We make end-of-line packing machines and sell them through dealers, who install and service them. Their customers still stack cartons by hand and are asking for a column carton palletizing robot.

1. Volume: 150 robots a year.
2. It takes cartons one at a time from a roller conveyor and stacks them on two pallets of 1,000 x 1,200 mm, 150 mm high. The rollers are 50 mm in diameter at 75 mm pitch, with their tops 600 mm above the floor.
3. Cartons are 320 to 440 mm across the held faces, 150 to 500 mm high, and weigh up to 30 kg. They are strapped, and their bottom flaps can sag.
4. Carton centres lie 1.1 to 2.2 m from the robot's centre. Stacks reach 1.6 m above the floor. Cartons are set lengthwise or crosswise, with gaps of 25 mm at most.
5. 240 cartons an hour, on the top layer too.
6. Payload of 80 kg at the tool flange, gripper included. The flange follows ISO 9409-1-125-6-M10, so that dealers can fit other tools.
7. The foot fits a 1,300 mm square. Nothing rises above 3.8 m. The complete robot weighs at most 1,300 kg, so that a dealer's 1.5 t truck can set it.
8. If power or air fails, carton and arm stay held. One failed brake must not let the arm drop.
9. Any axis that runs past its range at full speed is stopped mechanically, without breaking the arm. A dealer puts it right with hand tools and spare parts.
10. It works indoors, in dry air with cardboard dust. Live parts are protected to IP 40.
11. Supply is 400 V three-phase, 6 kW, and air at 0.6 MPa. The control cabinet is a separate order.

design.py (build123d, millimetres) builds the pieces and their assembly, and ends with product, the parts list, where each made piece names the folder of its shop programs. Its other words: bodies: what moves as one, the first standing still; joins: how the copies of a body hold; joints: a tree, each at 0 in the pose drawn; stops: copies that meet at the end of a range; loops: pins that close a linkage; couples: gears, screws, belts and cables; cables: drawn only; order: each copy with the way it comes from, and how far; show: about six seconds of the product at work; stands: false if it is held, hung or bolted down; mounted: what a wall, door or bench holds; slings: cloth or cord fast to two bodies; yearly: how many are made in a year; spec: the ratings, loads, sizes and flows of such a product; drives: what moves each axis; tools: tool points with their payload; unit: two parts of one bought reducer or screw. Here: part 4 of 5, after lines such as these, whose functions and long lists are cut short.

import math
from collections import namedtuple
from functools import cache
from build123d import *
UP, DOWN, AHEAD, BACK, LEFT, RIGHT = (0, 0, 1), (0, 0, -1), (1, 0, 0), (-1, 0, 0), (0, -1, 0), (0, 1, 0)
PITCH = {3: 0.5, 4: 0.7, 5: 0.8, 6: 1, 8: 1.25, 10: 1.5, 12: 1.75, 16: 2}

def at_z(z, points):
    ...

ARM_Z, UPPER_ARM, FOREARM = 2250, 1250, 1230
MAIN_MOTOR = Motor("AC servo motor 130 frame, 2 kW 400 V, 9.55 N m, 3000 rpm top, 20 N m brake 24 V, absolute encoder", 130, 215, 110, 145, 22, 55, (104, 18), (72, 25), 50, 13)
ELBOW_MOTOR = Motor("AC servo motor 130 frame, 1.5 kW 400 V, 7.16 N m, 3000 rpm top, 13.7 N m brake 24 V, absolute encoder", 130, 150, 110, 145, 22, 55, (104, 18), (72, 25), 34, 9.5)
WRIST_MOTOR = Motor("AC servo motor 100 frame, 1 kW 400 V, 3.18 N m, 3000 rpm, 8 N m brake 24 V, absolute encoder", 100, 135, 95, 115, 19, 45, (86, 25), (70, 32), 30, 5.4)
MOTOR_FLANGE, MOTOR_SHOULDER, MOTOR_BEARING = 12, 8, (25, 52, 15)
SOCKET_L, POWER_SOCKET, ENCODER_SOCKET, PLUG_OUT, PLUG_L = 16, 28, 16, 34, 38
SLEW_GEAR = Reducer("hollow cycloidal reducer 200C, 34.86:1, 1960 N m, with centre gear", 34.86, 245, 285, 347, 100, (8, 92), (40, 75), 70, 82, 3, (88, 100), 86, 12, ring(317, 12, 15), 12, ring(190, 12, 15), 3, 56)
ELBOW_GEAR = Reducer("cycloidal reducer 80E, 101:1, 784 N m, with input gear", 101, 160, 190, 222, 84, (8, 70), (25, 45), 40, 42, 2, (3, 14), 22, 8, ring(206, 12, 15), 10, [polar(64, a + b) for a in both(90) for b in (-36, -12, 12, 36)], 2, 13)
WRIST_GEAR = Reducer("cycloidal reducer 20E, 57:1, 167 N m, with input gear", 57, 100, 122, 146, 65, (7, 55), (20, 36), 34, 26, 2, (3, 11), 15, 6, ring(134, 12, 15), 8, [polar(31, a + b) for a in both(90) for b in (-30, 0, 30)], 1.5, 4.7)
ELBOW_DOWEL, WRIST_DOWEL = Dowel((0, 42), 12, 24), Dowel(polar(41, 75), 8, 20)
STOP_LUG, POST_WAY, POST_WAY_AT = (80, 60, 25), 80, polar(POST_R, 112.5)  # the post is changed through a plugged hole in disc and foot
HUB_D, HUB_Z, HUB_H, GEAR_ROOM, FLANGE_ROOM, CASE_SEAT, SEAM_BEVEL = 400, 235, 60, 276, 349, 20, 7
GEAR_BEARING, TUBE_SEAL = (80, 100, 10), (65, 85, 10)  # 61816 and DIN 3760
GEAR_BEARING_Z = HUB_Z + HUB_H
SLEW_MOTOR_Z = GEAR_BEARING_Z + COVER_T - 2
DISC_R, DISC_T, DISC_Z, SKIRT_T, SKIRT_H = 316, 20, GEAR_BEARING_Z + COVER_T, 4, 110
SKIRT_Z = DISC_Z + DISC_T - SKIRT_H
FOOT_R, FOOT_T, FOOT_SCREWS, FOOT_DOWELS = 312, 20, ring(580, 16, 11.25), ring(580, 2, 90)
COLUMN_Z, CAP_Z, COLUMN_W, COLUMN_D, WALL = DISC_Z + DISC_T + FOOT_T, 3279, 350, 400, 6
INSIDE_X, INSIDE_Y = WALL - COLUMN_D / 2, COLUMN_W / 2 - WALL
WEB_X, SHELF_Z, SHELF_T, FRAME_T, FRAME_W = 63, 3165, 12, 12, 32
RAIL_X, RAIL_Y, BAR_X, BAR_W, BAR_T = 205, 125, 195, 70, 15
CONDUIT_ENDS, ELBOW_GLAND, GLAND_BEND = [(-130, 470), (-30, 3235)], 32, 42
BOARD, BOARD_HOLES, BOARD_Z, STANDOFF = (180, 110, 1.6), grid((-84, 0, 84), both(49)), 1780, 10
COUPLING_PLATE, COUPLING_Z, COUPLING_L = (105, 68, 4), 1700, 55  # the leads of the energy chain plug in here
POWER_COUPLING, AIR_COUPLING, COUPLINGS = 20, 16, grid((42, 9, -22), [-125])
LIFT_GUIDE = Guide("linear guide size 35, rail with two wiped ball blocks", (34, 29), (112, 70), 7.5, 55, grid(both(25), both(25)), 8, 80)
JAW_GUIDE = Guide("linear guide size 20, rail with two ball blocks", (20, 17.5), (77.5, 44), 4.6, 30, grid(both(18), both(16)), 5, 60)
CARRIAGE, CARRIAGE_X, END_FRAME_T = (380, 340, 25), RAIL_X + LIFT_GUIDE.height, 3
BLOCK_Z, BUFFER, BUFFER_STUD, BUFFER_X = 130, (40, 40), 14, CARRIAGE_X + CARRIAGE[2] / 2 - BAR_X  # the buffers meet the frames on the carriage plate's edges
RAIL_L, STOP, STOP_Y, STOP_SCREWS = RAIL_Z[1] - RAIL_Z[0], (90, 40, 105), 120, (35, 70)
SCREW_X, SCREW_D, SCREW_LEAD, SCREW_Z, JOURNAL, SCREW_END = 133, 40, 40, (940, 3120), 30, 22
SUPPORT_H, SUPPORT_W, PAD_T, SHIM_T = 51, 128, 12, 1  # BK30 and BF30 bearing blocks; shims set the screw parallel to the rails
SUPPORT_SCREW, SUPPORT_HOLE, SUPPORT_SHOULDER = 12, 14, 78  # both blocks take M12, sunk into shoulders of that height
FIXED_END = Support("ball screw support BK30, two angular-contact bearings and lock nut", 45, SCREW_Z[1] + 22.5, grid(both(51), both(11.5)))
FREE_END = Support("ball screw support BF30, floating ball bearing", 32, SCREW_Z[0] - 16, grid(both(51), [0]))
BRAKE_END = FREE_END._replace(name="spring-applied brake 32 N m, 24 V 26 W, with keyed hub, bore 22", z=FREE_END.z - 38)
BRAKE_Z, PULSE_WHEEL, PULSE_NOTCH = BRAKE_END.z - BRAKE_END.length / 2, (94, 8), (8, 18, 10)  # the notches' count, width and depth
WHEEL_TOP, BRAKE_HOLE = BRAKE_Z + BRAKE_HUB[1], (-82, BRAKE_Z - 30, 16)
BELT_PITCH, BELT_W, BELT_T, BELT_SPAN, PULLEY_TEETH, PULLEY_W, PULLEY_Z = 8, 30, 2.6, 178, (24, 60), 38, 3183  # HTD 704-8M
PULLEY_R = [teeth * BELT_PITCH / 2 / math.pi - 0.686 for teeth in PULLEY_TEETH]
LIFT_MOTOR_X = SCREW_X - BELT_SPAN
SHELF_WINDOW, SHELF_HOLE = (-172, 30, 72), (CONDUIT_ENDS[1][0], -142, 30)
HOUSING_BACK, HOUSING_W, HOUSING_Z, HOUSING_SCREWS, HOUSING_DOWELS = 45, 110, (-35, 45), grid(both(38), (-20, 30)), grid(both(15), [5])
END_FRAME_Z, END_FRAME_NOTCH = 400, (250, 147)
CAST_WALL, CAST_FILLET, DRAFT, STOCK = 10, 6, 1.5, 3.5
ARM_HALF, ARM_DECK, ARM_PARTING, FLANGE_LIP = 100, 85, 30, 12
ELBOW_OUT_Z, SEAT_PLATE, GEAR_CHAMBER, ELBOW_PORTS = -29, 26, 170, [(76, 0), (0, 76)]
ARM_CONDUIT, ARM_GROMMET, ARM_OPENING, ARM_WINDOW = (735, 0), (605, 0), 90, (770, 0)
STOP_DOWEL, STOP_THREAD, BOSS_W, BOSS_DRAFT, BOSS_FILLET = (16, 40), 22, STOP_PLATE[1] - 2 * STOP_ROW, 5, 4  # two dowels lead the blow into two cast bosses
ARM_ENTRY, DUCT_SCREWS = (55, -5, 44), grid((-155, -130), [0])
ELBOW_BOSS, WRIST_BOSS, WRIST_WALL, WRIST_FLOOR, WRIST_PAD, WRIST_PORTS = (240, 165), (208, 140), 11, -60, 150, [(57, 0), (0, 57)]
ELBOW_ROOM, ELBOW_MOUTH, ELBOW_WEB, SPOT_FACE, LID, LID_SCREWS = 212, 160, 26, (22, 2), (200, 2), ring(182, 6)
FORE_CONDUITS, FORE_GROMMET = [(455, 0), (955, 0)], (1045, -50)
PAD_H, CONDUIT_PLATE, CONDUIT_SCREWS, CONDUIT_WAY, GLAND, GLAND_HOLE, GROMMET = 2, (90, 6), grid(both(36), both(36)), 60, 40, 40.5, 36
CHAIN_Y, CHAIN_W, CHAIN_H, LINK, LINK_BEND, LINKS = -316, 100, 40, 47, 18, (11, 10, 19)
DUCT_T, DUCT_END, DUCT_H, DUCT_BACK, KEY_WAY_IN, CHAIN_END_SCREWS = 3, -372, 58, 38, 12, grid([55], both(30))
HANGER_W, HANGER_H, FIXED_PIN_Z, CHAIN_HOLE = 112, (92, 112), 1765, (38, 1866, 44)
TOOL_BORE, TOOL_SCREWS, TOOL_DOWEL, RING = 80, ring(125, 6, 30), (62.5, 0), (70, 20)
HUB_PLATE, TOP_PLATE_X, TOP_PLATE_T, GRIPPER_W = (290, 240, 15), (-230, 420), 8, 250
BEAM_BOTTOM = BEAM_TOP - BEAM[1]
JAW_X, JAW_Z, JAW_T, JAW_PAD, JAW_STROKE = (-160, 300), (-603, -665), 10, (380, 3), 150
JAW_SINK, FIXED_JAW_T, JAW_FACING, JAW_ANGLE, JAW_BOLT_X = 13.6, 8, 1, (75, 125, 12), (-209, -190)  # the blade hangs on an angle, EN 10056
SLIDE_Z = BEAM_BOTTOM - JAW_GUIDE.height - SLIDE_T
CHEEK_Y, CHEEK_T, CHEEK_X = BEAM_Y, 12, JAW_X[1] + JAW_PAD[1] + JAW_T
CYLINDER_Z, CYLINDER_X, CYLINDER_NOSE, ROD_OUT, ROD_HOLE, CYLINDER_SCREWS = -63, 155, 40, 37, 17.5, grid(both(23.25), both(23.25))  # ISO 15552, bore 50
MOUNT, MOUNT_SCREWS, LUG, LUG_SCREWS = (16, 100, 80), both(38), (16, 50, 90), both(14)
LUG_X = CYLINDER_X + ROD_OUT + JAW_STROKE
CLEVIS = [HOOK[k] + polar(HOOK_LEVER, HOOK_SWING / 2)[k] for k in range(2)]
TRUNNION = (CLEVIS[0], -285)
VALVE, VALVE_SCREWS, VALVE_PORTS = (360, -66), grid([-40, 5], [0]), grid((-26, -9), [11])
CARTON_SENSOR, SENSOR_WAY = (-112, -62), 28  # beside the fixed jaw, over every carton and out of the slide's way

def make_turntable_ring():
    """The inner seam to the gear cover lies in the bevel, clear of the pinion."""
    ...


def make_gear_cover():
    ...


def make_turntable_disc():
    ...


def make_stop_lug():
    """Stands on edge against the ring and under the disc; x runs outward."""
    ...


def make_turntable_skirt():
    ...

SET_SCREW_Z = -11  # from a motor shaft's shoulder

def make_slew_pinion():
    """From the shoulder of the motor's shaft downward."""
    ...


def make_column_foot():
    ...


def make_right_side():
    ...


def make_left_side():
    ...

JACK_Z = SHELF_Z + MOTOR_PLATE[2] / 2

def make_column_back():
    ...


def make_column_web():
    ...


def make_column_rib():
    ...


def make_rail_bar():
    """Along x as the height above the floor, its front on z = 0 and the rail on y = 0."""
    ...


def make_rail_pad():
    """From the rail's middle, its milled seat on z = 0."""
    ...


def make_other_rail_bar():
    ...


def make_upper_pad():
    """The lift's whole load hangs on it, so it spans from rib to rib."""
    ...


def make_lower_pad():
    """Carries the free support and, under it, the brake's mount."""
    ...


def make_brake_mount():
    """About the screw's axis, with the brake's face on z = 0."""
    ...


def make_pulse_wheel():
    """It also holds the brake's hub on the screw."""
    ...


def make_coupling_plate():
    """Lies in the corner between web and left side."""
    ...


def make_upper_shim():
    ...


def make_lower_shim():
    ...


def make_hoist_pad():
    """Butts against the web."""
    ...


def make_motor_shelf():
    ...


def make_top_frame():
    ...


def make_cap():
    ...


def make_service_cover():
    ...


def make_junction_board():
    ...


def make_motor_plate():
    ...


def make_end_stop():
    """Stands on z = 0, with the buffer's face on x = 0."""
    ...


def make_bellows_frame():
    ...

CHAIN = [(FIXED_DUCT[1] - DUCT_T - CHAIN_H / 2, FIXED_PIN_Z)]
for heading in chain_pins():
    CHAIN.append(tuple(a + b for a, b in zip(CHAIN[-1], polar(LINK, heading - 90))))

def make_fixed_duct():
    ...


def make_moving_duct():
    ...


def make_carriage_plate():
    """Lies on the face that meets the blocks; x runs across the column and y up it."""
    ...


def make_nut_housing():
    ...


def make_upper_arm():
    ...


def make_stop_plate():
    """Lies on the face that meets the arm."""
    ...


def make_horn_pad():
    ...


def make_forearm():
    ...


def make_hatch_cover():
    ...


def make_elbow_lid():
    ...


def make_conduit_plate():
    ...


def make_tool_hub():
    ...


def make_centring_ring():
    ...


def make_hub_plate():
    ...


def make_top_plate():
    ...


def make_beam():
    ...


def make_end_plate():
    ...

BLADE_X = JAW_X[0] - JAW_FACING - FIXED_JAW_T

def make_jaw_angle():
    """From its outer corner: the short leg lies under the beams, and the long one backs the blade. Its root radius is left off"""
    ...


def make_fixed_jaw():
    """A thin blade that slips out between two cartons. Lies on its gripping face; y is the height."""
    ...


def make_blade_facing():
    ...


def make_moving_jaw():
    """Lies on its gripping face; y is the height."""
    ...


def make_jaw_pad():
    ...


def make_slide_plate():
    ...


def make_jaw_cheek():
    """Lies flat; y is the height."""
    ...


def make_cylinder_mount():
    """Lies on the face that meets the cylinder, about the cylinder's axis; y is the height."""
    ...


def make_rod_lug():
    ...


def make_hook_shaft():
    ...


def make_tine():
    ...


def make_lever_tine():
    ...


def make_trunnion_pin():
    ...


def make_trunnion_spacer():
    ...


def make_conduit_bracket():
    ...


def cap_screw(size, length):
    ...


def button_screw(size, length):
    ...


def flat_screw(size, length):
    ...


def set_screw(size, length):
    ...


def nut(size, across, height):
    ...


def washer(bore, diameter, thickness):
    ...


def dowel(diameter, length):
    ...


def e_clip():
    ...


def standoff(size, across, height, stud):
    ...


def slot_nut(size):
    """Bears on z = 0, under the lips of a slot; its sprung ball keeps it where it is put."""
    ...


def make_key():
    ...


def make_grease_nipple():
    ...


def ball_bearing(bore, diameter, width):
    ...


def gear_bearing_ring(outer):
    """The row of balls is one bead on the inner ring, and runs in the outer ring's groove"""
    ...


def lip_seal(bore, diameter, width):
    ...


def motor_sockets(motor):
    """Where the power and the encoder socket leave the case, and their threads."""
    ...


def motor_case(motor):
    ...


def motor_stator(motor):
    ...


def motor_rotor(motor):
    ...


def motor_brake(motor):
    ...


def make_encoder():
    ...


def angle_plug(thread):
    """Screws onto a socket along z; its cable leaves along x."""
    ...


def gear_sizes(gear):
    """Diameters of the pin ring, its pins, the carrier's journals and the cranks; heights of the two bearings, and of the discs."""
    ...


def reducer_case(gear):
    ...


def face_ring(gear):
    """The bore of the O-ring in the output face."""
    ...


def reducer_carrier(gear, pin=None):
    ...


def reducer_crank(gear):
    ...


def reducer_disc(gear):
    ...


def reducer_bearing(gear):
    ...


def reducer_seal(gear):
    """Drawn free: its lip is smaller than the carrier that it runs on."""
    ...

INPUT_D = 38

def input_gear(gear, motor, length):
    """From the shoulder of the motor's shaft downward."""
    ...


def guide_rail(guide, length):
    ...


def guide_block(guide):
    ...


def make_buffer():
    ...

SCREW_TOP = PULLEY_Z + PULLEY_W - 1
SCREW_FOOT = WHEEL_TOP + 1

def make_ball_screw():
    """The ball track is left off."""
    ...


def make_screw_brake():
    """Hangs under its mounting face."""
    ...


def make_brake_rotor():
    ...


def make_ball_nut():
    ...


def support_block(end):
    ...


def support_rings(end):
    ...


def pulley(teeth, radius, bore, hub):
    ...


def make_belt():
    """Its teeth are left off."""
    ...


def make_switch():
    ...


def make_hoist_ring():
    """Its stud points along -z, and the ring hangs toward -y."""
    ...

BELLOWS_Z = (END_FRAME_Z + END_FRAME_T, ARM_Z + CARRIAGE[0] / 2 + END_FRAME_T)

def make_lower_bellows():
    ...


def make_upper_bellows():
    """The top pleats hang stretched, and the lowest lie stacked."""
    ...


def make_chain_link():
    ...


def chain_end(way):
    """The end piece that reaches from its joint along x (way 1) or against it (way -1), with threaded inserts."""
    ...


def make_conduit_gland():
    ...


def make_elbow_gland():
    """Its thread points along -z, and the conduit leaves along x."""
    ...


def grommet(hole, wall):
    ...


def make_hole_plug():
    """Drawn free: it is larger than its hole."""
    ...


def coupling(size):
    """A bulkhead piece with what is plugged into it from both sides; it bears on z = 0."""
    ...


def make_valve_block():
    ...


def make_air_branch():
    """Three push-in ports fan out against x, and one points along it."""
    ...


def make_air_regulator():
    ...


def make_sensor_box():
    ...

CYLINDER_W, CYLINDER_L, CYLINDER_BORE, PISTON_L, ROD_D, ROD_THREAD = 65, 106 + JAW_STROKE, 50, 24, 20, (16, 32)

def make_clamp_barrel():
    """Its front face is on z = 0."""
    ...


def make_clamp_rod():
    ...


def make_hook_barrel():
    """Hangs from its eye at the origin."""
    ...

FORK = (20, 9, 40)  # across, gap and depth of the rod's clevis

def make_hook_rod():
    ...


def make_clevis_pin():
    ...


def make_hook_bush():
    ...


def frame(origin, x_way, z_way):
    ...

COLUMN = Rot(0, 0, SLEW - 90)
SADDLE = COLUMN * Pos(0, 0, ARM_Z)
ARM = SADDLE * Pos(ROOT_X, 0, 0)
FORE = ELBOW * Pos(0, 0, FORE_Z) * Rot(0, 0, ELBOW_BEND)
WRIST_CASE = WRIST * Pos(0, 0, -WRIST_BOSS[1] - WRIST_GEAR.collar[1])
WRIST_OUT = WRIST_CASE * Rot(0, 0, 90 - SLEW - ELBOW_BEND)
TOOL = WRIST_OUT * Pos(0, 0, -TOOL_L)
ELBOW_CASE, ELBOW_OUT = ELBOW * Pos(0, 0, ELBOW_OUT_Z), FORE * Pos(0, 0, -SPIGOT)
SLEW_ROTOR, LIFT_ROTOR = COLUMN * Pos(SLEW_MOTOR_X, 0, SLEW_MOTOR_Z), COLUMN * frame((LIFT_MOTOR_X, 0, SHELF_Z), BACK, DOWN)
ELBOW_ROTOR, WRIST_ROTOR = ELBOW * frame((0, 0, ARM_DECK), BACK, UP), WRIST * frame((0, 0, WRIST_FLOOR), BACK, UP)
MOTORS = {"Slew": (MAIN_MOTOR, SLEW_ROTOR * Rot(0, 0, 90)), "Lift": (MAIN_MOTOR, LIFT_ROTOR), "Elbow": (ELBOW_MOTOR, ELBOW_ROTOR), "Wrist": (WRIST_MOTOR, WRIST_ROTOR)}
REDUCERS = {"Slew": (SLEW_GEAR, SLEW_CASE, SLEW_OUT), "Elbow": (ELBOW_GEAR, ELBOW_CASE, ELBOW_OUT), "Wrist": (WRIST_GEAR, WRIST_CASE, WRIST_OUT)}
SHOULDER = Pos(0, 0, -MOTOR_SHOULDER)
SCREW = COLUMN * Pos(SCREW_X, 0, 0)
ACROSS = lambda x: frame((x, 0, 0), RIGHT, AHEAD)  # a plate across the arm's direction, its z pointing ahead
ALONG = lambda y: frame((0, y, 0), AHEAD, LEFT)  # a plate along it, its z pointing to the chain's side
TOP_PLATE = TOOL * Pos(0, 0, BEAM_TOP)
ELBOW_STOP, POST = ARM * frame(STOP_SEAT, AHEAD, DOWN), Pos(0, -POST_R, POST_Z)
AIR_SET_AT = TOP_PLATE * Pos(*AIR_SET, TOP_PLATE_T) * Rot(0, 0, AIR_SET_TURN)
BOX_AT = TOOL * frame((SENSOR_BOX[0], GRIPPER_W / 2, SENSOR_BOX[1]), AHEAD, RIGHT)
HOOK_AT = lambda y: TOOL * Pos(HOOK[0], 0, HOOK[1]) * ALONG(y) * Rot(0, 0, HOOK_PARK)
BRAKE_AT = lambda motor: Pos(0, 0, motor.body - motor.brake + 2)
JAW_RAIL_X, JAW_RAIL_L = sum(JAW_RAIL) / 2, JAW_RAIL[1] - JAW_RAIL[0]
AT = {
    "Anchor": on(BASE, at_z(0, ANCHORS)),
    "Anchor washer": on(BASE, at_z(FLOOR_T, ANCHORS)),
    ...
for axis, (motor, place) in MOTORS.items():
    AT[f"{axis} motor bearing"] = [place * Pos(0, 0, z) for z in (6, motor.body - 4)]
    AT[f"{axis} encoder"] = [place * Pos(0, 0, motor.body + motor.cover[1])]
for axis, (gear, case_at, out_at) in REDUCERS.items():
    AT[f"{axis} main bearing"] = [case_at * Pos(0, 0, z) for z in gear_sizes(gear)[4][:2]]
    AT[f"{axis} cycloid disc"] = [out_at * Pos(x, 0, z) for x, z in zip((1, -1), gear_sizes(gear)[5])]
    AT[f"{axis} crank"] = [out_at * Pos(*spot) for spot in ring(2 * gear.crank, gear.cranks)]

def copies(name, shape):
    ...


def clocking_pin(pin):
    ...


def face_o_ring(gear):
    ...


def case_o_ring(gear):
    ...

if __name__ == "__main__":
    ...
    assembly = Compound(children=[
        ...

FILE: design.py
        COLUMN * Pos(0, 0, HUB_Z) * make_turntable_ring(),  # Turntable ring-1
        COLUMN * Pos(0, 0, GEAR_BEARING_Z) * make_gear_cover(),  # Gear cover-1
        COLUMN * Pos(0, 0, DISC_Z) * make_turntable_disc(),  # Turntable disc-1
        COLUMN * Pos(0, 0, SKIRT_Z) * make_turntable_skirt(),  # Turntable skirt-1
        COLUMN * frame((-HUB_D / 2, 0, DISC_Z), BACK, RIGHT) * make_stop_lug(),  # Stop lug-1
        COLUMN * Pos(0, 0, GEAR_BEARING_Z) * gear_bearing_ring(outer=False),  # Gear bearing inner-1
        COLUMN * Pos(0, 0, GEAR_BEARING_Z) * gear_bearing_ring(outer=True),  # Gear bearing outer-1
        COLUMN * frame((0, 0, SLEW_MOTOR_Z), AHEAD, DOWN) * lip_seal(TUBE_SEAL[0] - 1, *TUBE_SEAL[1:]),  # Tube seal-1
        *copies("Grease nipple", make_grease_nipple()),  # Grease nipple
        *copies("Vent screw", button_screw(6, 6)),  # Vent screw
        MOTORS["Slew"][1] * motor_case(MAIN_MOTOR),  # Slew motor-1
        SLEW_ROTOR * motor_stator(MAIN_MOTOR),  # Slew stator-1
        SLEW_ROTOR * motor_rotor(MAIN_MOTOR),  # Slew rotor-1
        *copies("Slew motor bearing", ball_bearing(*MOTOR_BEARING)),  # Slew motor bearing
        SLEW_ROTOR * BRAKE_AT(MAIN_MOTOR) * motor_brake(MAIN_MOTOR),  # Slew brake-1
        *copies("Slew encoder", make_encoder()),  # Slew encoder
        SLEW_ROTOR * SHOULDER * make_slew_pinion(),  # Slew pinion-1
        *copies("Motor screw", cap_screw(8, 25)),  # Motor screw
        *copies("Key", make_key()),  # Key
        *copies("Set screw", set_screw(6, 6)),  # Set screw
        *copies("Power plug", angle_plug(POWER_SOCKET)),  # Power plug
        *copies("Encoder plug", angle_plug(ENCODER_SOCKET)),  # Encoder plug

        COLUMN * Pos(0, 0, COLUMN_Z - FOOT_T) * make_column_foot(),  # Column foot-1
        COLUMN * ALONG(-INSIDE_Y) * make_left_side(),  # Left side-1
        COLUMN * ALONG(COLUMN_W / 2) * make_right_side(),  # Right side-1
        COLUMN * ACROSS(-COLUMN_D / 2) * make_column_back(),  # Column back-1
        COLUMN * ACROSS(WEB_X) * make_column_web(),  # Column web-1
        *copies("Column rib", make_column_rib()),  # Column rib
        COLUMN * frame((BAR_X, -RAIL_Y, 0), UP, AHEAD) * make_rail_bar(),  # Left rail bar-1
        COLUMN * frame((BAR_X, RAIL_Y, 0), UP, AHEAD) * make_other_rail_bar(),  # Right rail bar-1
        *copies("Rail pad", make_rail_pad()),  # Rail pad
        COLUMN * Pos(0, 0, FIXED_END.z) * ACROSS(WEB_X + WALL) * make_upper_pad(),  # Upper pad-1
        COLUMN * Pos(0, 0, FREE_END.z) * ACROSS(WEB_X + WALL) * make_lower_pad(),  # Lower pad-1
        *copies("Hoist pad", make_hoist_pad()),  # Hoist pad
        COLUMN * Pos(0, 0, SHELF_Z - SHELF_T) * make_motor_shelf(),  # Motor shelf-1
        COLUMN * Pos(0, 0, CAP_Z - FRAME_T) * make_top_frame(),  # Top frame-1
        COLUMN * make_fixed_duct(),  # Fixed duct-1
        COLUMN * Pos(0, 0, COUPLING_Z) * make_coupling_plate(),  # Coupling plate-1
        *copies("Power coupling", coupling(POWER_COUPLING)),  # Power coupling
        *copies("Power coupling nut", nut(POWER_COUPLING, 24, 5)),  # Power coupling nut
        COLUMN * Pos(*COUPLINGS[2], COUPLING_Z) * coupling(AIR_COUPLING),  # Air union-1
        COLUMN * Pos(*POST_WAY_AT, COLUMN_Z) * make_hole_plug(),  # Hole plug-1
        *copies("Foot dowel", dowel(12, 32)),  # Foot dowel
        *copies("Foot screw", cap_screw(12, 35)),  # Foot screw
        *copies("Hoist ring", make_hoist_ring()),  # Hoist ring
        COLUMN * Pos(0, 0, CAP_Z) * make_cap(),  # Cap-1
        *copies("Cap screw", cap_screw(8, 16)),  # Cap screw
        *copies("Service cover", make_service_cover()),  # Service cover
        *copies("Cover screw", button_screw(6, 10)),  # Cover screw
        *copies("Board standoff", standoff(3, 5.5, STANDOFF, 6)),  # Board standoff
        COLUMN * frame((WEB_X - STANDOFF, 0, BOARD_Z), LEFT, BACK) * make_junction_board(),  # Junction board-1
        *copies("Board screw", cap_screw(3, 6)),  # Board screw

        *copies("Lift rail", guide_rail(LIFT_GUIDE, RAIL_L)),  # Lift rail
        *copies("Lift block", guide_block(LIFT_GUIDE)),  # Lift block
        *copies("Rail screw", cap_screw(8, 40)),  # Rail screw
        *copies("End stop", make_end_stop()),  # End stop
        *copies("Buffer", make_buffer()),  # Buffer
        *copies("Stop screw", cap_screw(12, 110)),  # Stop screw
        SCREW * make_ball_screw(),  # Ball screw-1
        SCREW * Pos(0, 0, ARM_Z + HOUSING_Z[0]) * make_ball_nut(),  # Ball nut-1
        SCREW * Pos(0, 0, FIXED_END.z) * support_block(FIXED_END),  # Fixed support-1
        SCREW * Pos(0, 0, FIXED_END.z) * support_rings(FIXED_END),  # Fixed support rings-1
        SCREW * Pos(0, 0, FREE_END.z) * support_block(FREE_END),  # Free support-1
        SCREW * Pos(0, 0, FREE_END.z) * support_rings(FREE_END),  # Free support ring-1
        COLUMN * Pos(0, 0, FIXED_END.z) * ACROSS(SCREW_X - SUPPORT_H - SHIM_T) * make_upper_shim(),  # Upper shim-1
        *copies("Lower shim", make_lower_shim()),  # Lower shim
        SCREW * Pos(0, 0, BRAKE_Z) * make_brake_mount(),  # Brake mount-1
        SCREW * Pos(0, 0, BRAKE_Z) * make_screw_brake(),  # Screw brake-1
        SCREW * Pos(0, 0, BRAKE_Z) * make_brake_rotor(),  # Screw brake rotor-1
        *copies("Brake screw", cap_screw(6, 60)),  # Brake screw
        SCREW * Pos(0, 0, WHEEL_TOP - PULSE_WHEEL[1]) * make_pulse_wheel(),  # Pulse wheel-1
        SCREW * frame((0, 0, WHEEL_TOP - PULSE_WHEEL[1]), AHEAD, DOWN) * cap_screw(8, 25),  # Wheel screw-1
        *copies("Pulse sensor", make_switch()),  # Pulse sensor
        COLUMN * frame((WEB_X + WALL, *BRAKE_HOLE[:2]), UP, AHEAD) * grommet(BRAKE_HOLE[2], WALL),  # Brake grommet-1
        *copies("Support screw", cap_screw(SUPPORT_SCREW, 80)),  # Support screw
        *copies("Limit switch", make_switch()),  # Limit switch
        *copies("Switch nut", nut(12, 18, 6)),  # Switch nut
        LIFT_ROTOR * motor_case(MAIN_MOTOR),  # Lift motor-1
        LIFT_ROTOR * motor_stator(MAIN_MOTOR),  # Lift stator-1
        LIFT_ROTOR * motor_rotor(MAIN_MOTOR),  # Lift rotor-1
        *copies("Lift motor bearing", ball_bearing(*MOTOR_BEARING)),  # Lift motor bearing
        LIFT_ROTOR * BRAKE_AT(MAIN_MOTOR) * motor_brake(MAIN_MOTOR),  # Lift brake-1
        *copies("Lift encoder", make_encoder()),  # Lift encoder
        COLUMN * Pos(LIFT_MOTOR_X, 0, SHELF_Z) * make_motor_plate(),  # Motor plate-1
        *copies("Plate washer", washer(10.5, 20, 2)),  # Plate washer
        *copies("Plate screw", cap_screw(10, 25)),  # Plate screw
        COLUMN * frame((-COLUMN_D / 2, 0, JACK_Z), UP, BACK) * cap_screw(6, 65),  # Tension screw-1
        COLUMN * frame((LIFT_MOTOR_X, 0, PULLEY_Z), BACK, UP) * pulley(PULLEY_TEETH[0], PULLEY_R[0], MAIN_MOTOR.shaft, PULLEY_Z - SHELF_Z - MOTOR_SHOULDER),  # Motor pulley-1
        SCREW * Pos(0, 0, PULLEY_Z) * pulley(PULLEY_TEETH[1], PULLEY_R[1], SCREW_END, 0),  # Screw pulley-1
        *copies("Pulley washer", washer(9, 34, 4)),  # Pulley washer
        *copies("Pulley screw", cap_screw(8, 20)),  # Pulley screw
        COLUMN * Pos(LIFT_MOTOR_X, 0, PULLEY_Z + (PULLEY_W - BELT_W) / 2) * make_belt(),  # Belt-1
        SADDLE * Pos(SCREW_X, 0, 0) * make_nut_housing(),  # Nut housing-1
        *copies("Nut screw", cap_screw(8, 30)),  # Nut screw
        SADDLE * ACROSS(CARRIAGE_X) * make_carriage_plate(),  # Carriage plate-1
        *copies("Block screw", cap_screw(8, 25)),  # Block screw
        *copies("Housing screw", cap_screw(10, 35)),  # Housing screw
        *copies("Housing dowel", dowel(8, 32)),  # Housing dowel
        *copies("Bellows frame", make_bellows_frame()),  # Bellows frame
        *copies("Frame standoff", standoff(6, 10, END_FRAME_Z - COLUMN_Z, 10)),  # Frame standoff
        *copies("Frame screw", button_screw(6, 10)),  # Frame screw
        COLUMN * Pos(0, 0, BELLOWS_Z[0]) * make_lower_bellows(),  # Lower bellows-1
        COLUMN * Pos(0, 0, BELLOWS_Z[1]) * make_upper_bellows(),  # Upper bellows-1
        AT["Chain link"][0] * chain_end(-1),  # Fixed chain end-1
        *copies("Chain link", make_chain_link()),  # Chain link
        COLUMN * Pos(CHAIN[-1][0], CHAIN_Y, CHAIN[-1][1]) * Rot(0, -90, 0) * chain_end(1),  # Moving chain end-1
        *copies("Chain screw", button_screw(6, 10)),  # Chain screw
        SADDLE * make_moving_duct(),  # Moving duct-1
        *copies("Duct screw", cap_screw(6, 20)),  # Duct screw
        *copies("Elbow gland", make_elbow_gland()),  # Elbow gland
        *copies("Elbow gland nut", nut(ELBOW_GLAND, 41, 7)),  # Elbow gland nut

        ARM * make_upper_arm(),  # Upper arm-1
        *copies("Root dowel", dowel(12, 40)),  # Root dowel
        *copies("Root washer", washer(13, 24, 2.5)),  # Root washer
        *copies("Root screw", cap_screw(12, 50)),  # Root screw

        ELBOW_CASE * reducer_case(ELBOW_GEAR),  # Elbow reducer case-1
        ELBOW_OUT * reducer_carrier(ELBOW_GEAR, ELBOW_DOWEL),  # Elbow carrier-1
        *copies("Elbow main bearing", reducer_bearing(ELBOW_GEAR)),  # Elbow main bearing
        *copies("Elbow cycloid disc", reducer_disc(ELBOW_GEAR)),  # Elbow cycloid disc
        *copies("Elbow crank", reducer_crank(ELBOW_GEAR)),  # Elbow crank
        ELBOW_CASE * Pos(0, 0, ELBOW_GEAR.case[0]) * reducer_seal(ELBOW_GEAR),  # Elbow reducer seal-1
        ELBOW_ROTOR * SHOULDER * input_gear(ELBOW_GEAR, ELBOW_MOTOR, ARM_DECK - MOTOR_SHOULDER - ELBOW_OUT_Z - 2),  # Elbow input gear-1
        ELBOW_OUT * face_o_ring(ELBOW_GEAR),  # Elbow face O-ring-1
        ELBOW_CASE * case_o_ring(ELBOW_GEAR),  # Elbow case O-ring-1
        *copies("Elbow case screw", cap_screw(8, 35)),  # Elbow case screw
        ELBOW_OUT * clocking_pin(ELBOW_DOWEL),  # Elbow dowel-1
        *copies("Elbow carrier washer", washer(10.5, 20, 2)),  # Elbow carrier washer
        *copies("Elbow carrier screw", cap_screw(10, 40)),  # Elbow carrier screw
        ELBOW_STOP * make_stop_plate(),  # Stop plate-1
        *copies("Horn pad", make_horn_pad()),  # Horn pad
        *copies("Stop plate dowel", dowel(*STOP_DOWEL)),  # Stop plate dowel
        *copies("Stop plate screw", cap_screw(8, 35)),  # Stop plate screw
        ELBOW_ROTOR * motor_case(ELBOW_MOTOR),  # Elbow motor-1
        ELBOW_ROTOR * motor_stator(ELBOW_MOTOR),  # Elbow stator-1
        ELBOW_ROTOR * motor_rotor(ELBOW_MOTOR),  # Elbow rotor-1
        *copies("Elbow motor bearing", ball_bearing(*MOTOR_BEARING)),  # Elbow motor bearing
        ELBOW_ROTOR * BRAKE_AT(ELBOW_MOTOR) * motor_brake(ELBOW_MOTOR),  # Elbow brake-1
        *copies("Elbow encoder", make_encoder()),  # Elbow encoder
        FORE * make_forearm(),  # Forearm-1
        FORE * Pos(0, 0, -ELBOW_BOSS[1] - LID[1]) * make_elbow_lid(),  # Elbow lid-1
        *copies("Lid screw", button_screw(5, 12)),  # Lid screw
        *copies("Hatch cover", make_hatch_cover()),  # Hatch cover
        *copies("Hatch screw", button_screw(5, 12)),  # Hatch screw
        *copies("Conduit plate", make_conduit_plate()),  # Conduit plate
        *copies("Conduit screw", button_screw(5, 16)),  # Conduit screw
        *copies("Conduit gland", make_conduit_gland()),  # Conduit gland
        *copies("Gland nut", nut(GLAND, 50, 7)),  # Gland nut
        FORE * Pos(*FORE_GROMMET, 0) * grommet(GROMMET, CAST_WALL),  # Grommet-1
        ARM * Pos(*ARM_GROMMET, ARM_DECK) * grommet(ARM_OPENING, CAST_WALL),  # Deck grommet-1
        ARM * frame((ARM_ENTRY[0], -ARM_HALF, ARM_ENTRY[1]), AHEAD, LEFT) * grommet(ARM_ENTRY[2], CAST_WALL),  # Arm grommet-1
        COLUMN * frame((CHAIN_HOLE[0], -COLUMN_W / 2, CHAIN_HOLE[1]), AHEAD, LEFT) * grommet(CHAIN_HOLE[2], WALL),  # Column grommet-1
        COLUMN * Pos(*SHELF_HOLE[:2], SHELF_Z) * grommet(SHELF_HOLE[2], SHELF_T),  # Shelf grommet-1
        WRIST_CASE * reducer_case(WRIST_GEAR),  # Wrist reducer case-1
        WRIST_OUT * reducer_carrier(WRIST_GEAR, WRIST_DOWEL),  # Wrist carrier-1
        *copies("Wrist main bearing", reducer_bearing(WRIST_GEAR)),  # Wrist main bearing
        *copies("Wrist cycloid disc", reducer_disc(WRIST_GEAR)),  # Wrist cycloid disc
        *copies("Wrist crank", reducer_crank(WRIST_GEAR)),  # Wrist crank
        WRIST_CASE * Pos(0, 0, WRIST_GEAR.case[0]) * reducer_seal(WRIST_GEAR),  # Wrist reducer seal-1
        WRIST_ROTOR * SHOULDER * input_gear(WRIST_GEAR, WRIST_MOTOR, WRIST_FLOOR - MOTOR_SHOULDER + WRIST_BOSS[1] + WRIST_GEAR.collar[1] - 2),  # Wrist input gear-1
        WRIST_OUT * face_o_ring(WRIST_GEAR),  # Wrist face O-ring-1
        WRIST_CASE * case_o_ring(WRIST_GEAR),  # Wrist case O-ring-1
        *copies("Wrist case screw", cap_screw(6, 30)),  # Wrist case screw
        *copies("Wrist carrier screw", cap_screw(8, 30)),  # Wrist carrier screw
        WRIST_OUT * clocking_pin(WRIST_DOWEL),  # Wrist dowel-1
        WRIST_ROTOR * motor_case(WRIST_MOTOR),  # Wrist motor-1
        WRIST_ROTOR * motor_stator(WRIST_MOTOR),  # Wrist stator-1
        WRIST_ROTOR * motor_rotor(WRIST_MOTOR),  # Wrist rotor-1
        *copies("Wrist motor bearing", ball_bearing(*MOTOR_BEARING)),  # Wrist motor bearing
        WRIST_ROTOR * BRAKE_AT(WRIST_MOTOR) * motor_brake(WRIST_MOTOR),  # Wrist brake-1
        *copies("Wrist encoder", make_encoder()),  # Wrist encoder

        TOOL * make_tool_hub(),  # Tool hub-1
        TOOL * make_centring_ring(),  # Centring ring-1
        TOOL * Pos(*TOOL_DOWEL, -12) * dowel(10, 24),  # Tool dowel-1
        TOOL * make_hub_plate(),  # Hub plate-1
        *copies("Tool screw", cap_screw(10, 30)),  # Tool screw
        *copies("Hub plate dowel", dowel(8, 20)),  # Hub plate dowel
        TOP_PLATE * make_top_plate(),  # Top plate-1
        *copies("Beam", make_beam()),  # Beam
        *copies("Slot nut", slot_nut(8)),  # Slot nut
        *copies("Rail nut", slot_nut(5)),  # Rail nut
        *copies("Hub plate screw", button_screw(8, 35)),  # Hub plate screw
        *copies("Top plate screw", button_screw(8, 20)),  # Top plate screw
        *copies("End plate", make_end_plate()),  # End plate
        *copies("End plate screw", cap_screw(8, 20)),  # End plate screw
        TOOL * Pos(BLADE_X, 0, BEAM_BOTTOM) * make_jaw_angle(),  # Jaw angle-1
        *copies("Jaw bolt", cap_screw(8, 100)),  # Jaw bolt
        TOOL * frame((BLADE_X + FIXED_JAW_T, 0, 0), LEFT, BACK) * make_fixed_jaw(),  # Fixed jaw-1
        *copies("Blade screw", flat_screw(6, 16)),  # Blade screw
        TOOL * ACROSS(JAW_X[0] - JAW_FACING) * make_blade_facing(),  # Blade facing-1
        TOOL * Pos(0, 0, JAW_Z[1]) * ACROSS(JAW_X[1]) * make_jaw_pad(),  # Jaw pad-1
        *copies("Jaw rail", guide_rail(JAW_GUIDE, JAW_RAIL_L)),  # Jaw rail
        *copies("Jaw block", guide_block(JAW_GUIDE)),  # Jaw block
        *copies("Jaw rail screw", cap_screw(5, 20)),  # Jaw rail screw
        TOOL * Pos(0, 0, SLIDE_Z) * make_slide_plate(),  # Slide plate-1
        *copies("Slide screw", cap_screw(5, 20)),  # Slide screw
        *copies("Jaw cheek", make_jaw_cheek()),  # Jaw cheek
        *copies("Cheek screw", cap_screw(6, 20)),  # Cheek screw
        TOOL * ACROSS(CHEEK_X - JAW_T) * make_moving_jaw(),  # Moving jaw-1
        *copies("Jaw screw", flat_screw(6, 20)),  # Jaw screw
        TOOL * Pos(0, 0, CYLINDER_Z) * ACROSS(LUG_X) * make_rod_lug(),  # Rod lug-1
        *copies("Lug screw", cap_screw(8, 30)),  # Lug screw
        TOOL * Pos(0, 0, CYLINDER_Z) * ACROSS(CYLINDER_X) * make_cylinder_mount(),  # Cylinder mount-1
        *copies("Mount screw", button_screw(8, 20)),  # Mount screw
        TOOL * frame((CYLINDER_X, 0, CYLINDER_Z), DOWN, AHEAD) * make_clamp_barrel(),  # Clamp cylinder-1
        TOOL * frame((CYLINDER_X, 0, CYLINDER_Z), DOWN, AHEAD) * make_clamp_rod(),  # Clamp rod-1
        *copies("Cylinder screw", cap_screw(8, 30)),  # Cylinder screw
        TOOL * frame((LUG_X + LUG[0], 0, CYLINDER_Z), UP, AHEAD) * washer(17, 30, 3),  # Rod washer-1
        TOOL * frame((LUG_X + LUG[0] + 3, 0, CYLINDER_Z), UP, AHEAD) * nut(16, 24, 8),  # Rod nut-1
        *copies("Hook bush", make_hook_bush()),  # Hook bush
        HOOK_AT(0) * make_hook_shaft(),  # Hook shaft-1
        *copies("Tine", make_tine()),  # Tine
        HOOK_AT(0) * make_lever_tine(),  # Lever tine-1
        TOOL * Pos(TRUNNION[0], 0, TRUNNION[1]) * make_hook_barrel(),  # Hook cylinder-1
        TOOL * Pos(TRUNNION[0], 0, TRUNNION[1]) * make_hook_rod(),  # Hook rod-1
        TOOL * Pos(TRUNNION[0], 0, TRUNNION[1]) * ALONG(0) * make_trunnion_pin(),  # Trunnion pin-1
        TOOL * Pos(CLEVIS[0], 0, CLEVIS[1]) * ALONG(-FORK[0] / 2) * make_clevis_pin(),  # Clevis pin-1
        *copies("Trunnion spacer", make_trunnion_spacer()),  # Trunnion spacer
        *copies("Clip", e_clip()),  # Clip
        TOP_PLATE * Pos(*VALVE, TOP_PLATE_T) * make_valve_block(),  # Valve block-1
        *copies("Valve screw", cap_screw(4, 16)),  # Valve screw
        AIR_SET_AT * make_air_branch(),  # Air branch-1
        AIR_SET_AT * make_air_regulator(),  # Air regulator-1
        *copies("Air set screw", cap_screw(4, 20)),  # Air set screw
        BOX_AT * make_sensor_box(),  # Sensor box-1
        *copies("Sensor box screw", cap_screw(5, 20)),  # Sensor box screw
        TOP_PLATE * frame((*CARTON_SENSOR, 0), AHEAD, DOWN) * make_switch(),  # Carton sensor-1
        TOOL * make_conduit_bracket(),  # Conduit bracket-1
        *copies("Bracket screw", button_screw(5, 12)),  # Bracket screw
    ])


# The product

def every(*names):
    """All copies of these pieces."""
    return [f"{name}-{k + 1}" for name in names for k in range(len(AT.get(name, [0])))]


def some(name, *numbers):
    return [f"{name}-{k}" for k in numbers]


def span(name, first, last):
    return some(name, *range(first, last + 1))


def spot(place, point=(0, 0, 0)):
    return list((place * Pos(*point)).position)


def toward(place, way):
    return [a - b for a, b in zip(spot(place, way), spot(place))]


def made(material, finish, *names, **more):
    return {name: {"folder": name.lower().replace(" ", "_"), "material": material, "finish": finish, **more} for name in names}


def standard(size, *names, finish="blackened steel"):
    return {name: {"bought": size, "finish": finish} for name in names}


def bought(name, what, material, finish, grams, threads=()):
    return {name: {"bought": what, "material": material, "finish": finish, "grams": round(grams), "threads": list(threads)}}


def thread(male, size, points, length, way, pitch=None):
    return [{"male": male, "d": size, "pitch": pitch or PITCH[size], "from": list(point), "to": list(Vector(point) + Vector(way) * length)} for point in points]


ORIGIN = [(0, 0, 0)]
STEEL, STRONG_STEEL, ALUMINIUM, STAINLESS = "mild steel S235", "structural steel S355", "aluminium 6061-T6", "stainless steel 304"
GREY, YELLOW, BRIGHT, ZINC, BLACK = "#cfd0d6 paint", "#f0d860 paint", "aluminium", "zinc steel", "black plastic"


def motor_pieces(axis):
    motor = MOTORS[axis][0]
    grams, sockets = 1000 * motor.kg, [t for point, size in motor_sockets(motor) for t in thread(True, size, [point], SOCKET_L, AHEAD, 1)]
    return {**bought(f"{axis} motor", motor.name, "aluminium", "black paint", 0.22 * grams, sockets),
            **bought(f"{axis} stator", motor.name, "copper", "copper", 0.34 * grams),
            **bought(f"{axis} rotor", motor.name, "steel", "steel", 0.26 * grams, thread(False, 8, [(0, 0, -motor.reach)], 19, UP)),
            **bought(f"{axis} motor bearing", motor.name, "steel", "steel", 130),
            **bought(f"{axis} encoder", motor.name, "FR4", "green plastic", 70),
            **bought(f"{axis} brake", motor.name, "steel", "blackened steel", 0.15 * grams)}


def reducer_pieces(axis):
    gear = REDUCERS[axis][0]
    grams, (low, _, width) = 1000 * gear.kg, gear_sizes(gear)[4]
    return {**bought(f"{axis} reducer case", gear.name, "steel", "blackened steel", 0.28 * grams),
            **bought(f"{axis} carrier", gear.name, "steel", "steel", 0.38 * grams, thread(False, gear.out_screw, at_z(0, gear.out_screws), low + width - 2, UP)),
            **bought(f"{axis} main bearing", gear.name, "steel", "chrome", 0.016 * grams),
            **bought(f"{axis} cycloid disc", gear.name, "steel", "steel", 0.08 * grams),
            **bought(f"{axis} crank", gear.name, "steel", "steel", 0.017 * grams),
            **bought(f"{axis} reducer seal", gear.name, "rubber NBR", "black rubber", 0.003 * grams),
            **standard(f"ORING {face_ring(gear):g}x{gear.cord}", f"{axis} face O-ring", finish="black rubber"),
            **standard(f"ORING {gear.body - 1.8 * gear.cord:.0f}x{gear.cord}", f"{axis} case O-ring", finish="black rubber")}


def motor_fixed(axis):
    return every(f"{axis} motor", f"{axis} stator", f"{axis} motor bearing", f"{axis} encoder", f"{axis} brake")


def motor_screws_of(axis):
    first = 4 * list(MOTORS).index(axis)
    return span("Motor screw", first + 1, first + 4)


def motor_plugs(axis):
    return [f"{name}-{list(MOTORS).index(axis) + 1}" for name in ("Power plug", "Encoder plug")]


def case_side(axis):
    return every(f"{axis} reducer case", f"{axis} main bearing", f"{axis} reducer seal")


def carrier_side(axis):
    return every(f"{axis} carrier", f"{axis} cycloid disc", f"{axis} crank")


BALL_SCREW, CHAIN_SET, GEAR_BEARING_SET = "ball screw 40 x 40 with flange nut, 2410 long", "closed energy chain 30 x 84, pitch 47, least radius 90, with end pieces and strain-relief combs", "ball bearing 61816"
BUNDLE_CLAMP = "split clamp DIN 3015 size 6, with spacer and a rubber insert that squeezes the bundle to 38"
CLAMP_CYLINDER, HOOK_CYLINDER = "air cylinder ISO 15552, 50 x 150, with two reed switches", "round air cylinder 32 x 80 with rear eye and rod clevis"
PIECES = {
    **made(STEEL, GREY, "Floor plate", "Pedestal flange", "Pedestal drum", "Connector hood", "Turntable ring", "Gear cover", "Turntable skirt", "Column foot", "Left side", "Right side", "Column back",
           "Column web", "Column rib", "Left rail bar", "Right rail bar", "Upper pad", "Lower pad", "Hoist pad", "Motor shelf", "Top frame", "Fixed duct", "Cap", "Service cover",
           "Pedestal deck", "Turntable disc", "Coupling plate", "Rail pad"),
    **made(STRONG_STEEL, GREY, "Post socket", "Stop lug"),
    **made(STRONG_STEEL, ZINC, "Stop post", "Fixed jaw", "Jaw angle"),
    **made(STRONG_STEEL, YELLOW, "Stop plate"),
    **made(STEEL, ZINC, "Connector plate", "Motor plate", "End stop", "Bellows frame", "Moving duct", "Pulse wheel"),
    **made("steel C45", "blackened steel", "Cable tube", "Centring ring"),
    **made("alloy steel 42CrMo4", "blackened steel", "Trunnion pin"),
    **made("case-hardening steel 16MnCr5", "steel", "Slew pinion"),
    **made("FR4", "green plastic", "Junction board"),
    **made("aluminium A356", YELLOW, "Upper arm", "Forearm"),  # the foundry treats them to T6
    **made("aluminium 5052-H32", YELLOW, "Hatch cover", "Elbow lid"),
    **made("aluminium 5052-H32", BRIGHT, "Conduit bracket"),
    **made(ALUMINIUM, BRIGHT, "Carriage plate", "Nut housing", "Brake mount", "Conduit plate", "Tool hub", "Hub plate", "Top plate", "End plate", "Moving jaw", "Slide plate", "Jaw cheek", "Cylinder mount", "Rod lug"),
    **made("aluminium 6063-T6", BRIGHT, "Beam"),
    **made(STAINLESS, "stainless steel", "Hook shaft", "Tine", "Lever tine", "Trunnion spacer", "Upper shim", "Lower shim"),
    **made("rubber NBR", "#8a8d88 rubber", "Jaw pad", "Blade facing"),
    **made("rubber PU", "#b8621c rubber", "Horn pad"),
    **motor_pieces("Slew"), **motor_pieces("Lift"), **motor_pieces("Elbow"), **motor_pieces("Wrist"),
    **reducer_pieces("Slew"), **reducer_pieces("Elbow"), **reducer_pieces("Wrist"),
    **bought("Centre gear", SLEW_GEAR.name, "steel", "steel", 3800),
    **bought("Carrier bearing", SLEW_GEAR.name, "steel", "chrome", 150),
    **bought("Elbow input gear", ELBOW_GEAR.name, "steel", "steel", 350, thread(False, 6, [(ELBOW_MOTOR.shaft / 2, 0, SET_SCREW_Z)], (INPUT_D - ELBOW_MOTOR.shaft) / 2, AHEAD)),
    **bought("Wrist input gear", WRIST_GEAR.name, "steel", "steel", 280, thread(False, 6, [(WRIST_MOTOR.shaft / 2, 0, SET_SCREW_Z)], (INPUT_D - WRIST_MOTOR.shaft) / 2, AHEAD)),
    **bought("Gear bearing inner", GEAR_BEARING_SET, "steel", "chrome", 70),
    **bought("Gear bearing outer", GEAR_BEARING_SET, "steel", "chrome", 80),
    **bought("Tube seal", "shaft seal DIN 3760 A 65 x 85 x 10", "rubber NBR", "black rubber", 35),
    **bought("Grease nipple", "grease nipple DIN 71412 A M6", "steel", ZINC, 3, thread(True, 6, ORIGIN, 5, DOWN)),
    **bought("Key", "parallel key DIN 6885 A 6 x 6 x 32", "steel", "steel", 9),
    **bought("Power plug", "keyed angle plug for servo power and brake, 6 poles, 30 A 630 V", "aluminium", BLACK, 130, thread(False, POWER_SOCKET, [(0, 0, 4)], SOCKET_L - 4, UP, 1)),
    **bought("Encoder plug", "keyed angle plug for an encoder, 10 poles", "aluminium", BLACK, 45, thread(False, ENCODER_SOCKET, [(0, 0, 4)], SOCKET_L - 4, UP, 1)),
    **bought("Anchor", "wedge anchor M16 x 180", "steel", ZINC, 86, thread(True, 16, [(0, 0, 10)], 42, UP)),
    **bought("Power inlet", "panel connector size 24B, 46 poles + PE, 16 A 500 V", "aluminium", "grey paint", 290),
    **bought("Signal inlet", "panel connector size 10B, 42 poles + PE, 10 A 250 V", "aluminium", "grey paint", 190),
    **bought("Air coupling", "bulkhead air plug, nominal bore 7.2, for 8 mm tube", "brass", "nickel", 45, thread(True, 16, ORIGIN, 15, DOWN, 1)),
    **bought("Coupling nut", "bulkhead nut M16 x 1", "brass", "nickel", 8, thread(False, 16, ORIGIN, 5, UP, 1)),
    **bought("Stop sleeve", "polyurethane spring sleeve 50 x 39 x 50", "TPU", "#b8621c plastic", 50),
    **bought("Hole plug", "hole plug 80", "rubber EPDM", "black rubber", 35),
    **bought("Tube bush", "cable bush 50 x 58 x 20 with rounded lip", "PA6", BLACK, 20),
    **bought("Clamp base", BUNDLE_CLAMP, "PP", BLACK, 110),
    **bought("Clamp cap", BUNDLE_CLAMP, "PP", BLACK, 55),
    **bought("Power coupling", "screened bulkhead coupling M17 for servo power and brake, 6 poles + PE, 20 A 630 V, with its two keyed plugs", "brass", "nickel", 140, thread(True, POWER_COUPLING, ORIGIN, 15, DOWN, 1)),
    **bought("Power coupling nut", "bulkhead nut M20 x 1", "brass", "nickel", 10, thread(False, POWER_COUPLING, ORIGIN, 5, UP, 1)),
    **bought("Air union", "bulkhead quick coupling for 8 mm tube, with its plug", "brass", "nickel", 70, thread(True, AIR_COUPLING, ORIGIN, 15, DOWN, 1)),
    **bought("Hoist ring", "swivel hoist ring M16, 1.5 t", "steel", "#d8304a paint", 900, thread(True, 16, ORIGIN, 24, DOWN)),
    **bought("Board standoff", "hexagon standoff M3 x 10, male and female", "brass", "nickel", 2, thread(True, 3, ORIGIN, 6, DOWN) + thread(False, 3, [(0, 0, STANDOFF)], 8, DOWN)),
    **bought("Frame standoff", "hexagon standoff M6 x 35, male and female", "steel", ZINC, 22, thread(True, 6, ORIGIN, 10, DOWN) + thread(False, 6, [(0, 0, END_FRAME_Z - COLUMN_Z)], 16, DOWN)),
    **bought("Lift rail", LIFT_GUIDE.name, "steel", "steel", 6.3 * RAIL_L),
    **bought("Lift block", LIFT_GUIDE.name, "steel", "steel", 1450, thread(False, 8, at_z(LIFT_GUIDE.height, LIFT_GUIDE.holes), 12.8, DOWN)),
    **bought("Jaw rail", JAW_GUIDE.name, "steel", "steel", 2.2 * JAW_RAIL_L),
    **bought("Jaw block", JAW_GUIDE.name, "steel", "blackened steel", 300, thread(False, 5, at_z(JAW_GUIDE.height, JAW_GUIDE.holes), 8, DOWN)),
    **bought("Buffer", "cellular polyurethane buffer 40 x 40 with M8 stud", "TPU", "#b8621c plastic", 50, thread(True, 8, ORIGIN, BUFFER_STUD, DOWN)),
    **bought("Ball screw", BALL_SCREW, "steel", "steel", 21400, thread(False, 8, [(0, 0, SCREW_TOP)], 19, DOWN) + thread(False, 8, [(0, 0, SCREW_FOOT)], 19, UP)),
    **bought("Screw brake", BRAKE_END.name, "steel", "blackened steel", 2300),
    **bought("Screw brake rotor", BRAKE_END.name, "steel", "steel", 600),
    **bought("Ball nut", BALL_SCREW, "steel", "steel", 2600),
    **bought("Fixed support", FIXED_END.name, "steel", "blackened steel", 2900),
    **bought("Fixed support rings", FIXED_END.name, "steel", "chrome", 400),
    **bought("Free support", FREE_END.name, "steel", "blackened steel", 1850),
    **bought("Free support ring", FREE_END.name, "steel", "chrome", 120),
    **bought("Limit switch", "inductive switch M12, 8 mm on all metals, 24 V, normally closed", "brass", "nickel", 35, thread(True, 12, [(0, 0, 14)], 43, DOWN, 1)),
    **bought("Pulse sensor", "inductive switch M12, 4 mm, 1 kHz, 24 V", "brass", "nickel", 35, thread(True, 12, [(0, 0, 14)], 43, DOWN, 1)),
    **bought("Carton sensor", "narrow-beam diffuse light sensor M12, 500 mm, 24 V", "brass", "nickel", 35, thread(True, 12, [(0, 0, 14)], 43, DOWN, 1)),
    **bought("Motor pulley", "timing pulley HTD 24-8M-30, flanged, bore 22 with keyway", "steel", "blackened steel", 720),
    **bought("Screw pulley", "timing pulley HTD 60-8M-30, bore 22 with keyway", "cast iron", "blackened steel", 3100),
    **bought("Pulley washer", "shaft end washer 9 x 34 x 4", "steel", ZINC, 26),
    **bought("Belt", "timing belt HTD 704-8M-30", "rubber CR", "black rubber", 125),
    **bought("Lower bellows", "pleated way cover 350 x 140, 49 pleats of 30, 140 to 2450 long, coated fabric", "fabric", "#3c3c40 fabric", 2900),
    **bought("Upper bellows", "pleated way cover 350 x 140, 43 pleats of 30, 120 to 2150 long, coated fabric", "fabric", "#3c3c40 fabric", 2550),
    **bought("Chain link", CHAIN_SET, "PA6-GF30", BLACK, 68),
    **bought("Fixed chain end", CHAIN_SET, "PA6-GF30", BLACK, 110, thread(False, 6, [(-x, y, CHAIN_H / 2) for x, y in CHAIN_END_SCREWS], 9, DOWN)),
    **bought("Moving chain end", CHAIN_SET, "PA6-GF30", BLACK, 110, thread(False, 6, [(x, y, -CHAIN_H / 2) for x, y in CHAIN_END_SCREWS], 9, UP)),
    **bought("Elbow gland", "conduit elbow M32 for 34.5 conduit", "PA6", BLACK, 60, thread(True, ELBOW_GLAND, ORIGIN, 15, DOWN, 1.5)),
    **bought("Elbow gland nut", "gland lock nut M32", "PA6", BLACK, 6, thread(False, ELBOW_GLAND, ORIGIN, 7, UP, 1.5)),
    **bought("Conduit gland", "swivel conduit gland M40 for 42.5 conduit", "PA6", "#45434a plastic", 55, thread(True, GLAND, ORIGIN, 15, DOWN, 1.5)),
    **bought("Gland nut", "gland lock nut M40", "PA6", BLACK, 9, thread(False, GLAND, ORIGIN, 7, UP, 1.5)),
    **bought("Grommet", "cable grommet 28 x 36 x 10", "rubber EPDM", "black rubber", 9),
    **bought("Deck grommet", "cable grommet 82 x 90 x 10", "rubber EPDM", "black rubber", 26),
    **bought("Brake grommet", "cable grommet 8 x 16 x 6", "rubber EPDM", "black rubber", 2),
    **bought("Arm grommet", "cable grommet 36 x 44 x 10", "rubber EPDM", "black rubber", 11),
    **bought("Column grommet", "cable grommet 36 x 44 x 6", "rubber EPDM", "black rubber", 8),
    **bought("Shelf grommet", "cable grommet 22 x 30 x 12", "rubber EPDM", "black rubber", 8),
    **bought("Slot nut", "slot nut M8 for slot 8, with spring ball", "steel", ZINC, 11, thread(False, 8, [(0, 0, 2)], 8.5, DOWN)),
    **bought("Rail nut", "slot nut M5 for slot 8, with spring ball", "steel", ZINC, 13, thread(False, 5, [(0, 0, 2)], 8.5, DOWN)),
    **bought("Clamp cylinder", CLAMP_CYLINDER, "aluminium", BRIGHT, 1450, thread(False, 8, at_z(0, CYLINDER_SCREWS), 17, DOWN)),
    **bought("Clamp rod", CLAMP_CYLINDER, "steel", "chrome", 740, thread(True, ROD_THREAD[0], [(0, 0, LUG_X - CYLINDER_X)], ROD_THREAD[1], UP, 1.5)),
    **bought("Hook cylinder", HOOK_CYLINDER, "aluminium", BRIGHT, 330),
    **bought("Hook rod", HOOK_CYLINDER, "steel", "chrome", 290),
    **bought("Clevis pin", "clevis pin 10 x 24 with groove", "steel", ZINC, 17),
    **bought("Hook bush", "flanged plain bush 16 x 20 x 14", "bronze", "bronze", 16),
    **bought("Valve block", "manifold with two 5/2 double-solenoid valves, 24 V 3 W, inlet check valve and exhaust throttles", "aluminium", "#e8e4e4 paint", 420),
    **bought("Air branch", "push-in branch fitting, 3 + 1 ports for 8 mm tube, two of them plugged", "PA6", "#e8e4e4 plastic", 22),
    **bought("Air regulator", "in-line pressure regulator for 8 mm tube, 0.1 to 0.6 MPa", "PA6", "#e8e4e4 plastic", 40),
    **bought("Sensor box", "M12 distribution box, 4 ports of 8 poles, 24 V", "PA6", "#4a403c plastic", 110),
    **standard("ISO7089 M16", "Anchor washer", "Rod washer", finish=ZINC), **standard("ISO4032 M16", "Anchor nut", finish=ZINC),
    **standard("ISO7089 M16", "Pedestal washer"), **standard("ISO7089 M12", "Root washer", finish=ZINC), **standard("ISO7089 M10", "Plate washer", "Elbow carrier washer", finish=ZINC),
    **standard("ISO4035 M12x1", "Switch nut", finish=ZINC), **standard("ISO4035 M16x1.5", "Rod nut", finish=ZINC), **standard("ISO4032 M6", "Earth nut", finish=ZINC),
    **standard("ISO4762 M8x100", "Jaw bolt", finish=ZINC), **standard("ISO10642 M6x16", "Blade screw", finish=ZINC),
    **standard("ORING 68x2", "Tube O-ring", finish="black rubber"), **standard("ISO7380 M6x6", "Vent screw", finish=ZINC),
    **standard("ISO4026 M6x6", "Set screw"), **standard("DIN6799 8", "Clip"), **standard("ISO10642 M6x20", "Jaw screw", finish=ZINC),
    **standard("ISO2338 12x32", "Foot dowel", finish="steel"), **standard("ISO2338 12x40", "Root dowel", finish="steel"),
    **standard("ISO2338 8x32", "Housing dowel", finish="steel"), **standard("ISO2338 10x24", "Tool dowel", finish="steel"), **standard("ISO2338 16x40", "Stop plate dowel", finish="steel"),
    **standard("ISO2338 12x24", "Elbow dowel", finish="steel"), **standard("ISO2338 8x20", "Wrist dowel", "Hub plate dowel", finish="steel"),
    **standard("ISO4762 M16x45", "Pedestal screw"), **standard("ISO4762 M12x55", "Slew case screw"), **standard("ISO4762 M12x50", "Root screw"), **standard("ISO4762 M12x45", "Slew carrier screw"),
    **standard("ISO4762 M12x35", "Foot screw", finish=ZINC), **standard("ISO4762 M12x80", "Support screw"), **standard("ISO4762 M10x35", "Housing screw"), **standard("ISO4762 M10x40", "Elbow carrier screw"),
    **standard("ISO4762 M10x30", "Tool screw"), **standard("ISO4762 M10x25", "Plate screw"), **standard("ISO4762 M12x110", "Stop screw"),
    **standard("ISO4762 M6x100", "Clamp screw", finish=ZINC), **standard("ISO4762 M6x60", "Brake screw"), **standard("ISO4762 M4x20", "Air set screw", finish=ZINC),
    **standard("ISO4762 M8x40", "Rail screw"), **standard("ISO4762 M8x35", "Elbow case screw", "Stop plate screw"), **standard("ISO4762 M8x30", "Nut screw", "Wrist carrier screw", "Lug screw", "Cylinder screw"),
    **standard("ISO4762 M8x25", "Motor screw", "Block screw", "Wheel screw", finish=ZINC), **standard("ISO4762 M8x20", "Pulley screw", "End plate screw", finish=ZINC),
    **standard("ISO4762 M8x16", "Cap screw", finish=ZINC), **standard("ISO4762 M6x65", "Tension screw", finish=ZINC), **standard("ISO4762 M6x30", "Wrist case screw"),
    **standard("ISO4762 M6x20", "Cheek screw", "Duct screw"), **standard("ISO4762 M6x12", "Earth screw", finish=ZINC),
    **standard("ISO4762 M5x20", "Jaw rail screw", "Slide screw", "Sensor box screw"), **standard("ISO4762 M5x16", "Tube screw"),
    **standard("ISO4762 M4x16", "Valve screw", finish=ZINC), **standard("ISO4762 M4x8", "Inlet screw", finish=ZINC), **standard("ISO4762 M3x6", "Board screw", finish=ZINC),
    **standard("ISO7380 M8x35", "Hub plate screw", finish=ZINC), **standard("ISO7380 M8x20", "Mount screw", "Top plate screw", finish=ZINC),
    **standard("ISO7380 M6x10", "Cover screw", "Frame screw", "Chain screw", finish=ZINC), **standard("ISO7380 M5x16", "Conduit screw", finish=ZINC),
    **standard("ISO7380 M5x12", "Lid screw", "Hatch screw", "Bracket screw", finish=ZINC), **standard("ISO7380 M5x10", "Panel screw", finish=ZINC),
}

LINK_COUNT = sum(LINKS)
COLUMN_PLATES = every("Column foot", "Left side", "Right side", "Column back", "Column web", "Column rib", "Left rail bar", "Right rail bar", "Rail pad", "Upper pad", "Lower pad", "Hoist pad", "Motor shelf", "Top frame", "Fixed duct", "Coupling plate")
BODIES = {
    "base": [],
    "column": [*COLUMN_PLATES, *case_side("Slew"), *motor_fixed("Slew"), *motor_fixed("Lift"), *motor_screws_of("Slew"), *motor_screws_of("Lift"), *motor_plugs("Slew"), *motor_plugs("Lift"),
               *every("Turntable ring", "Gear cover", "Turntable disc", "Turntable skirt", "Slew case O-ring", "Slew case screw", "Stop lug", "Hole plug", "Tube seal", "Foot dowel", "Foot screw", "Hoist ring", "Cap", "Cap screw",
                      "Service cover", "Cover screw", "Board standoff", "Junction board", "Board screw", "Lift rail", "Rail screw", "End stop", "Buffer", "Stop screw", "Fixed support", "Free support",
                      "Upper shim", "Lower shim", "Support screw", "Limit switch", "Motor plate", "Plate washer", "Plate screw", "Tension screw", "Belt", "Frame standoff", "Lower bellows", "Upper bellows", "Fixed chain end",
                      "Elbow gland", "Elbow gland nut", "Column grommet", "Shelf grommet", "Brake mount", "Screw brake", "Brake screw", "Brake grommet", "Pulse sensor", "Power coupling", "Power coupling nut", "Air union"),
               "Gear bearing outer-1", "Coupling nut-2", "Clamp base-2", "Clamp cap-2", *some("Clamp screw", 3, 4),
               "Grease nipple-1", "Vent screw-1", *span("Switch nut", 1, 6), *some("Bellows frame", 1, 4), *some("Frame screw", 1, 2, 3, 10, 11, 12), *some("Chain screw", 1, 2)],
    "centre gear": every("Centre gear", "Gear bearing inner"),
    "slew rotor": ["Slew rotor-1", "Slew pinion-1", "Key-1", "Set screw-1"],
    "lift rotor": ["Lift rotor-1", "Motor pulley-1", "Key-2", "Pulley washer-1", "Pulley screw-1"],
    "lift screw": ["Ball screw-1", "Fixed support rings-1", "Free support ring-1", "Screw pulley-1", "Key-5", "Pulley washer-2", "Pulley screw-2", "Key-6", "Screw brake rotor-1", "Pulse wheel-1", "Wheel screw-1"],

    "upper arm": [*case_side("Elbow"), *motor_fixed("Elbow"), *motor_screws_of("Elbow"), *motor_plugs("Elbow"),
                  *every("Lift block", "Ball nut", "Nut housing", "Nut screw", "Carriage plate", "Block screw", "Housing screw", "Housing dowel", "Upper arm", "Root dowel", "Root washer", "Root screw",
                         "Elbow case O-ring", "Elbow case screw", "Moving duct", "Duct screw", "Moving chain end", "Arm grommet", "Deck grommet", "Stop plate", "Horn pad", "Stop plate dowel", "Stop plate screw"),
                  "Hatch cover-3", *span("Hatch screw", 9, 12),
                  *some("Bellows frame", 2, 3), *span("Frame screw", 4, 9), *some("Chain screw", 3, 4), "Grease nipple-2", "Vent screw-2", "Conduit plate-1", "Conduit gland-1", "Gland nut-1", *span("Conduit screw", 1, 4)],
    "elbow rotor": ["Elbow rotor-1", "Elbow input gear-1", "Key-3", "Set screw-2"],
    "forearm": [*carrier_side("Elbow"), *case_side("Wrist"), *motor_fixed("Wrist"), *motor_screws_of("Wrist"), *motor_plugs("Wrist"),
                *every("Forearm", "Elbow face O-ring", "Elbow dowel", "Elbow carrier washer", "Elbow carrier screw", "Elbow lid", "Lid screw", "Wrist case O-ring", "Wrist case screw", "Grommet"),
                *some("Hatch cover", 1, 2), *span("Hatch screw", 1, 8),
                "Grease nipple-3", "Vent screw-3", *some("Conduit plate", 2, 3), *some("Conduit gland", 2, 3), *some("Gland nut", 2, 3), *span("Conduit screw", 5, 12)],
    "wrist rotor": ["Wrist rotor-1", "Wrist input gear-1", "Key-4", "Set screw-3"],
    "gripper": [*carrier_side("Wrist"), "Conduit gland-4", "Gland nut-4", *some("Switch nut", 7, 8),
                *every("Wrist face O-ring", "Wrist carrier screw", "Tool hub", "Centring ring", "Tool dowel", "Hub plate", "Tool screw", "Top plate", "Beam", "Slot nut", "Rail nut", "Hub plate screw", "Top plate screw",
                       "End plate", "End plate screw", "Jaw angle", "Jaw bolt", "Fixed jaw", "Blade screw", "Blade facing", "Jaw rail", "Jaw rail screw", "Cylinder mount", "Mount screw", "Clamp cylinder", "Cylinder screw", "Valve block",
                       "Valve screw", "Sensor box", "Sensor box screw", "Carton sensor", "Conduit bracket", "Bracket screw", "Wrist dowel", "Hub plate dowel", "Air branch", "Air regulator", "Air set screw")],
    "jaw": [*every("Jaw block", "Slide plate", "Slide screw", "Jaw cheek", "Cheek screw", "Moving jaw", "Jaw screw", "Rod lug", "Lug screw", "Clamp rod", "Rod washer", "Rod nut", "Hook bush", "Trunnion pin", "Trunnion spacer", "Jaw pad"), *some("Clip", 1, 2)],
    "hook": every("Hook shaft", "Tine", "Lever tine"),
    "hook barrel": ["Hook cylinder-1"],
    "hook rod": ["Hook rod-1", "Clevis pin-1", "Clip-3"],
    **{f"link {k}": [f"Chain link-{k}"] for k in range(1, LINK_COUNT + 1)},
}


def welds(first, *others):
    return [[first, other, "weld"] for other in others]
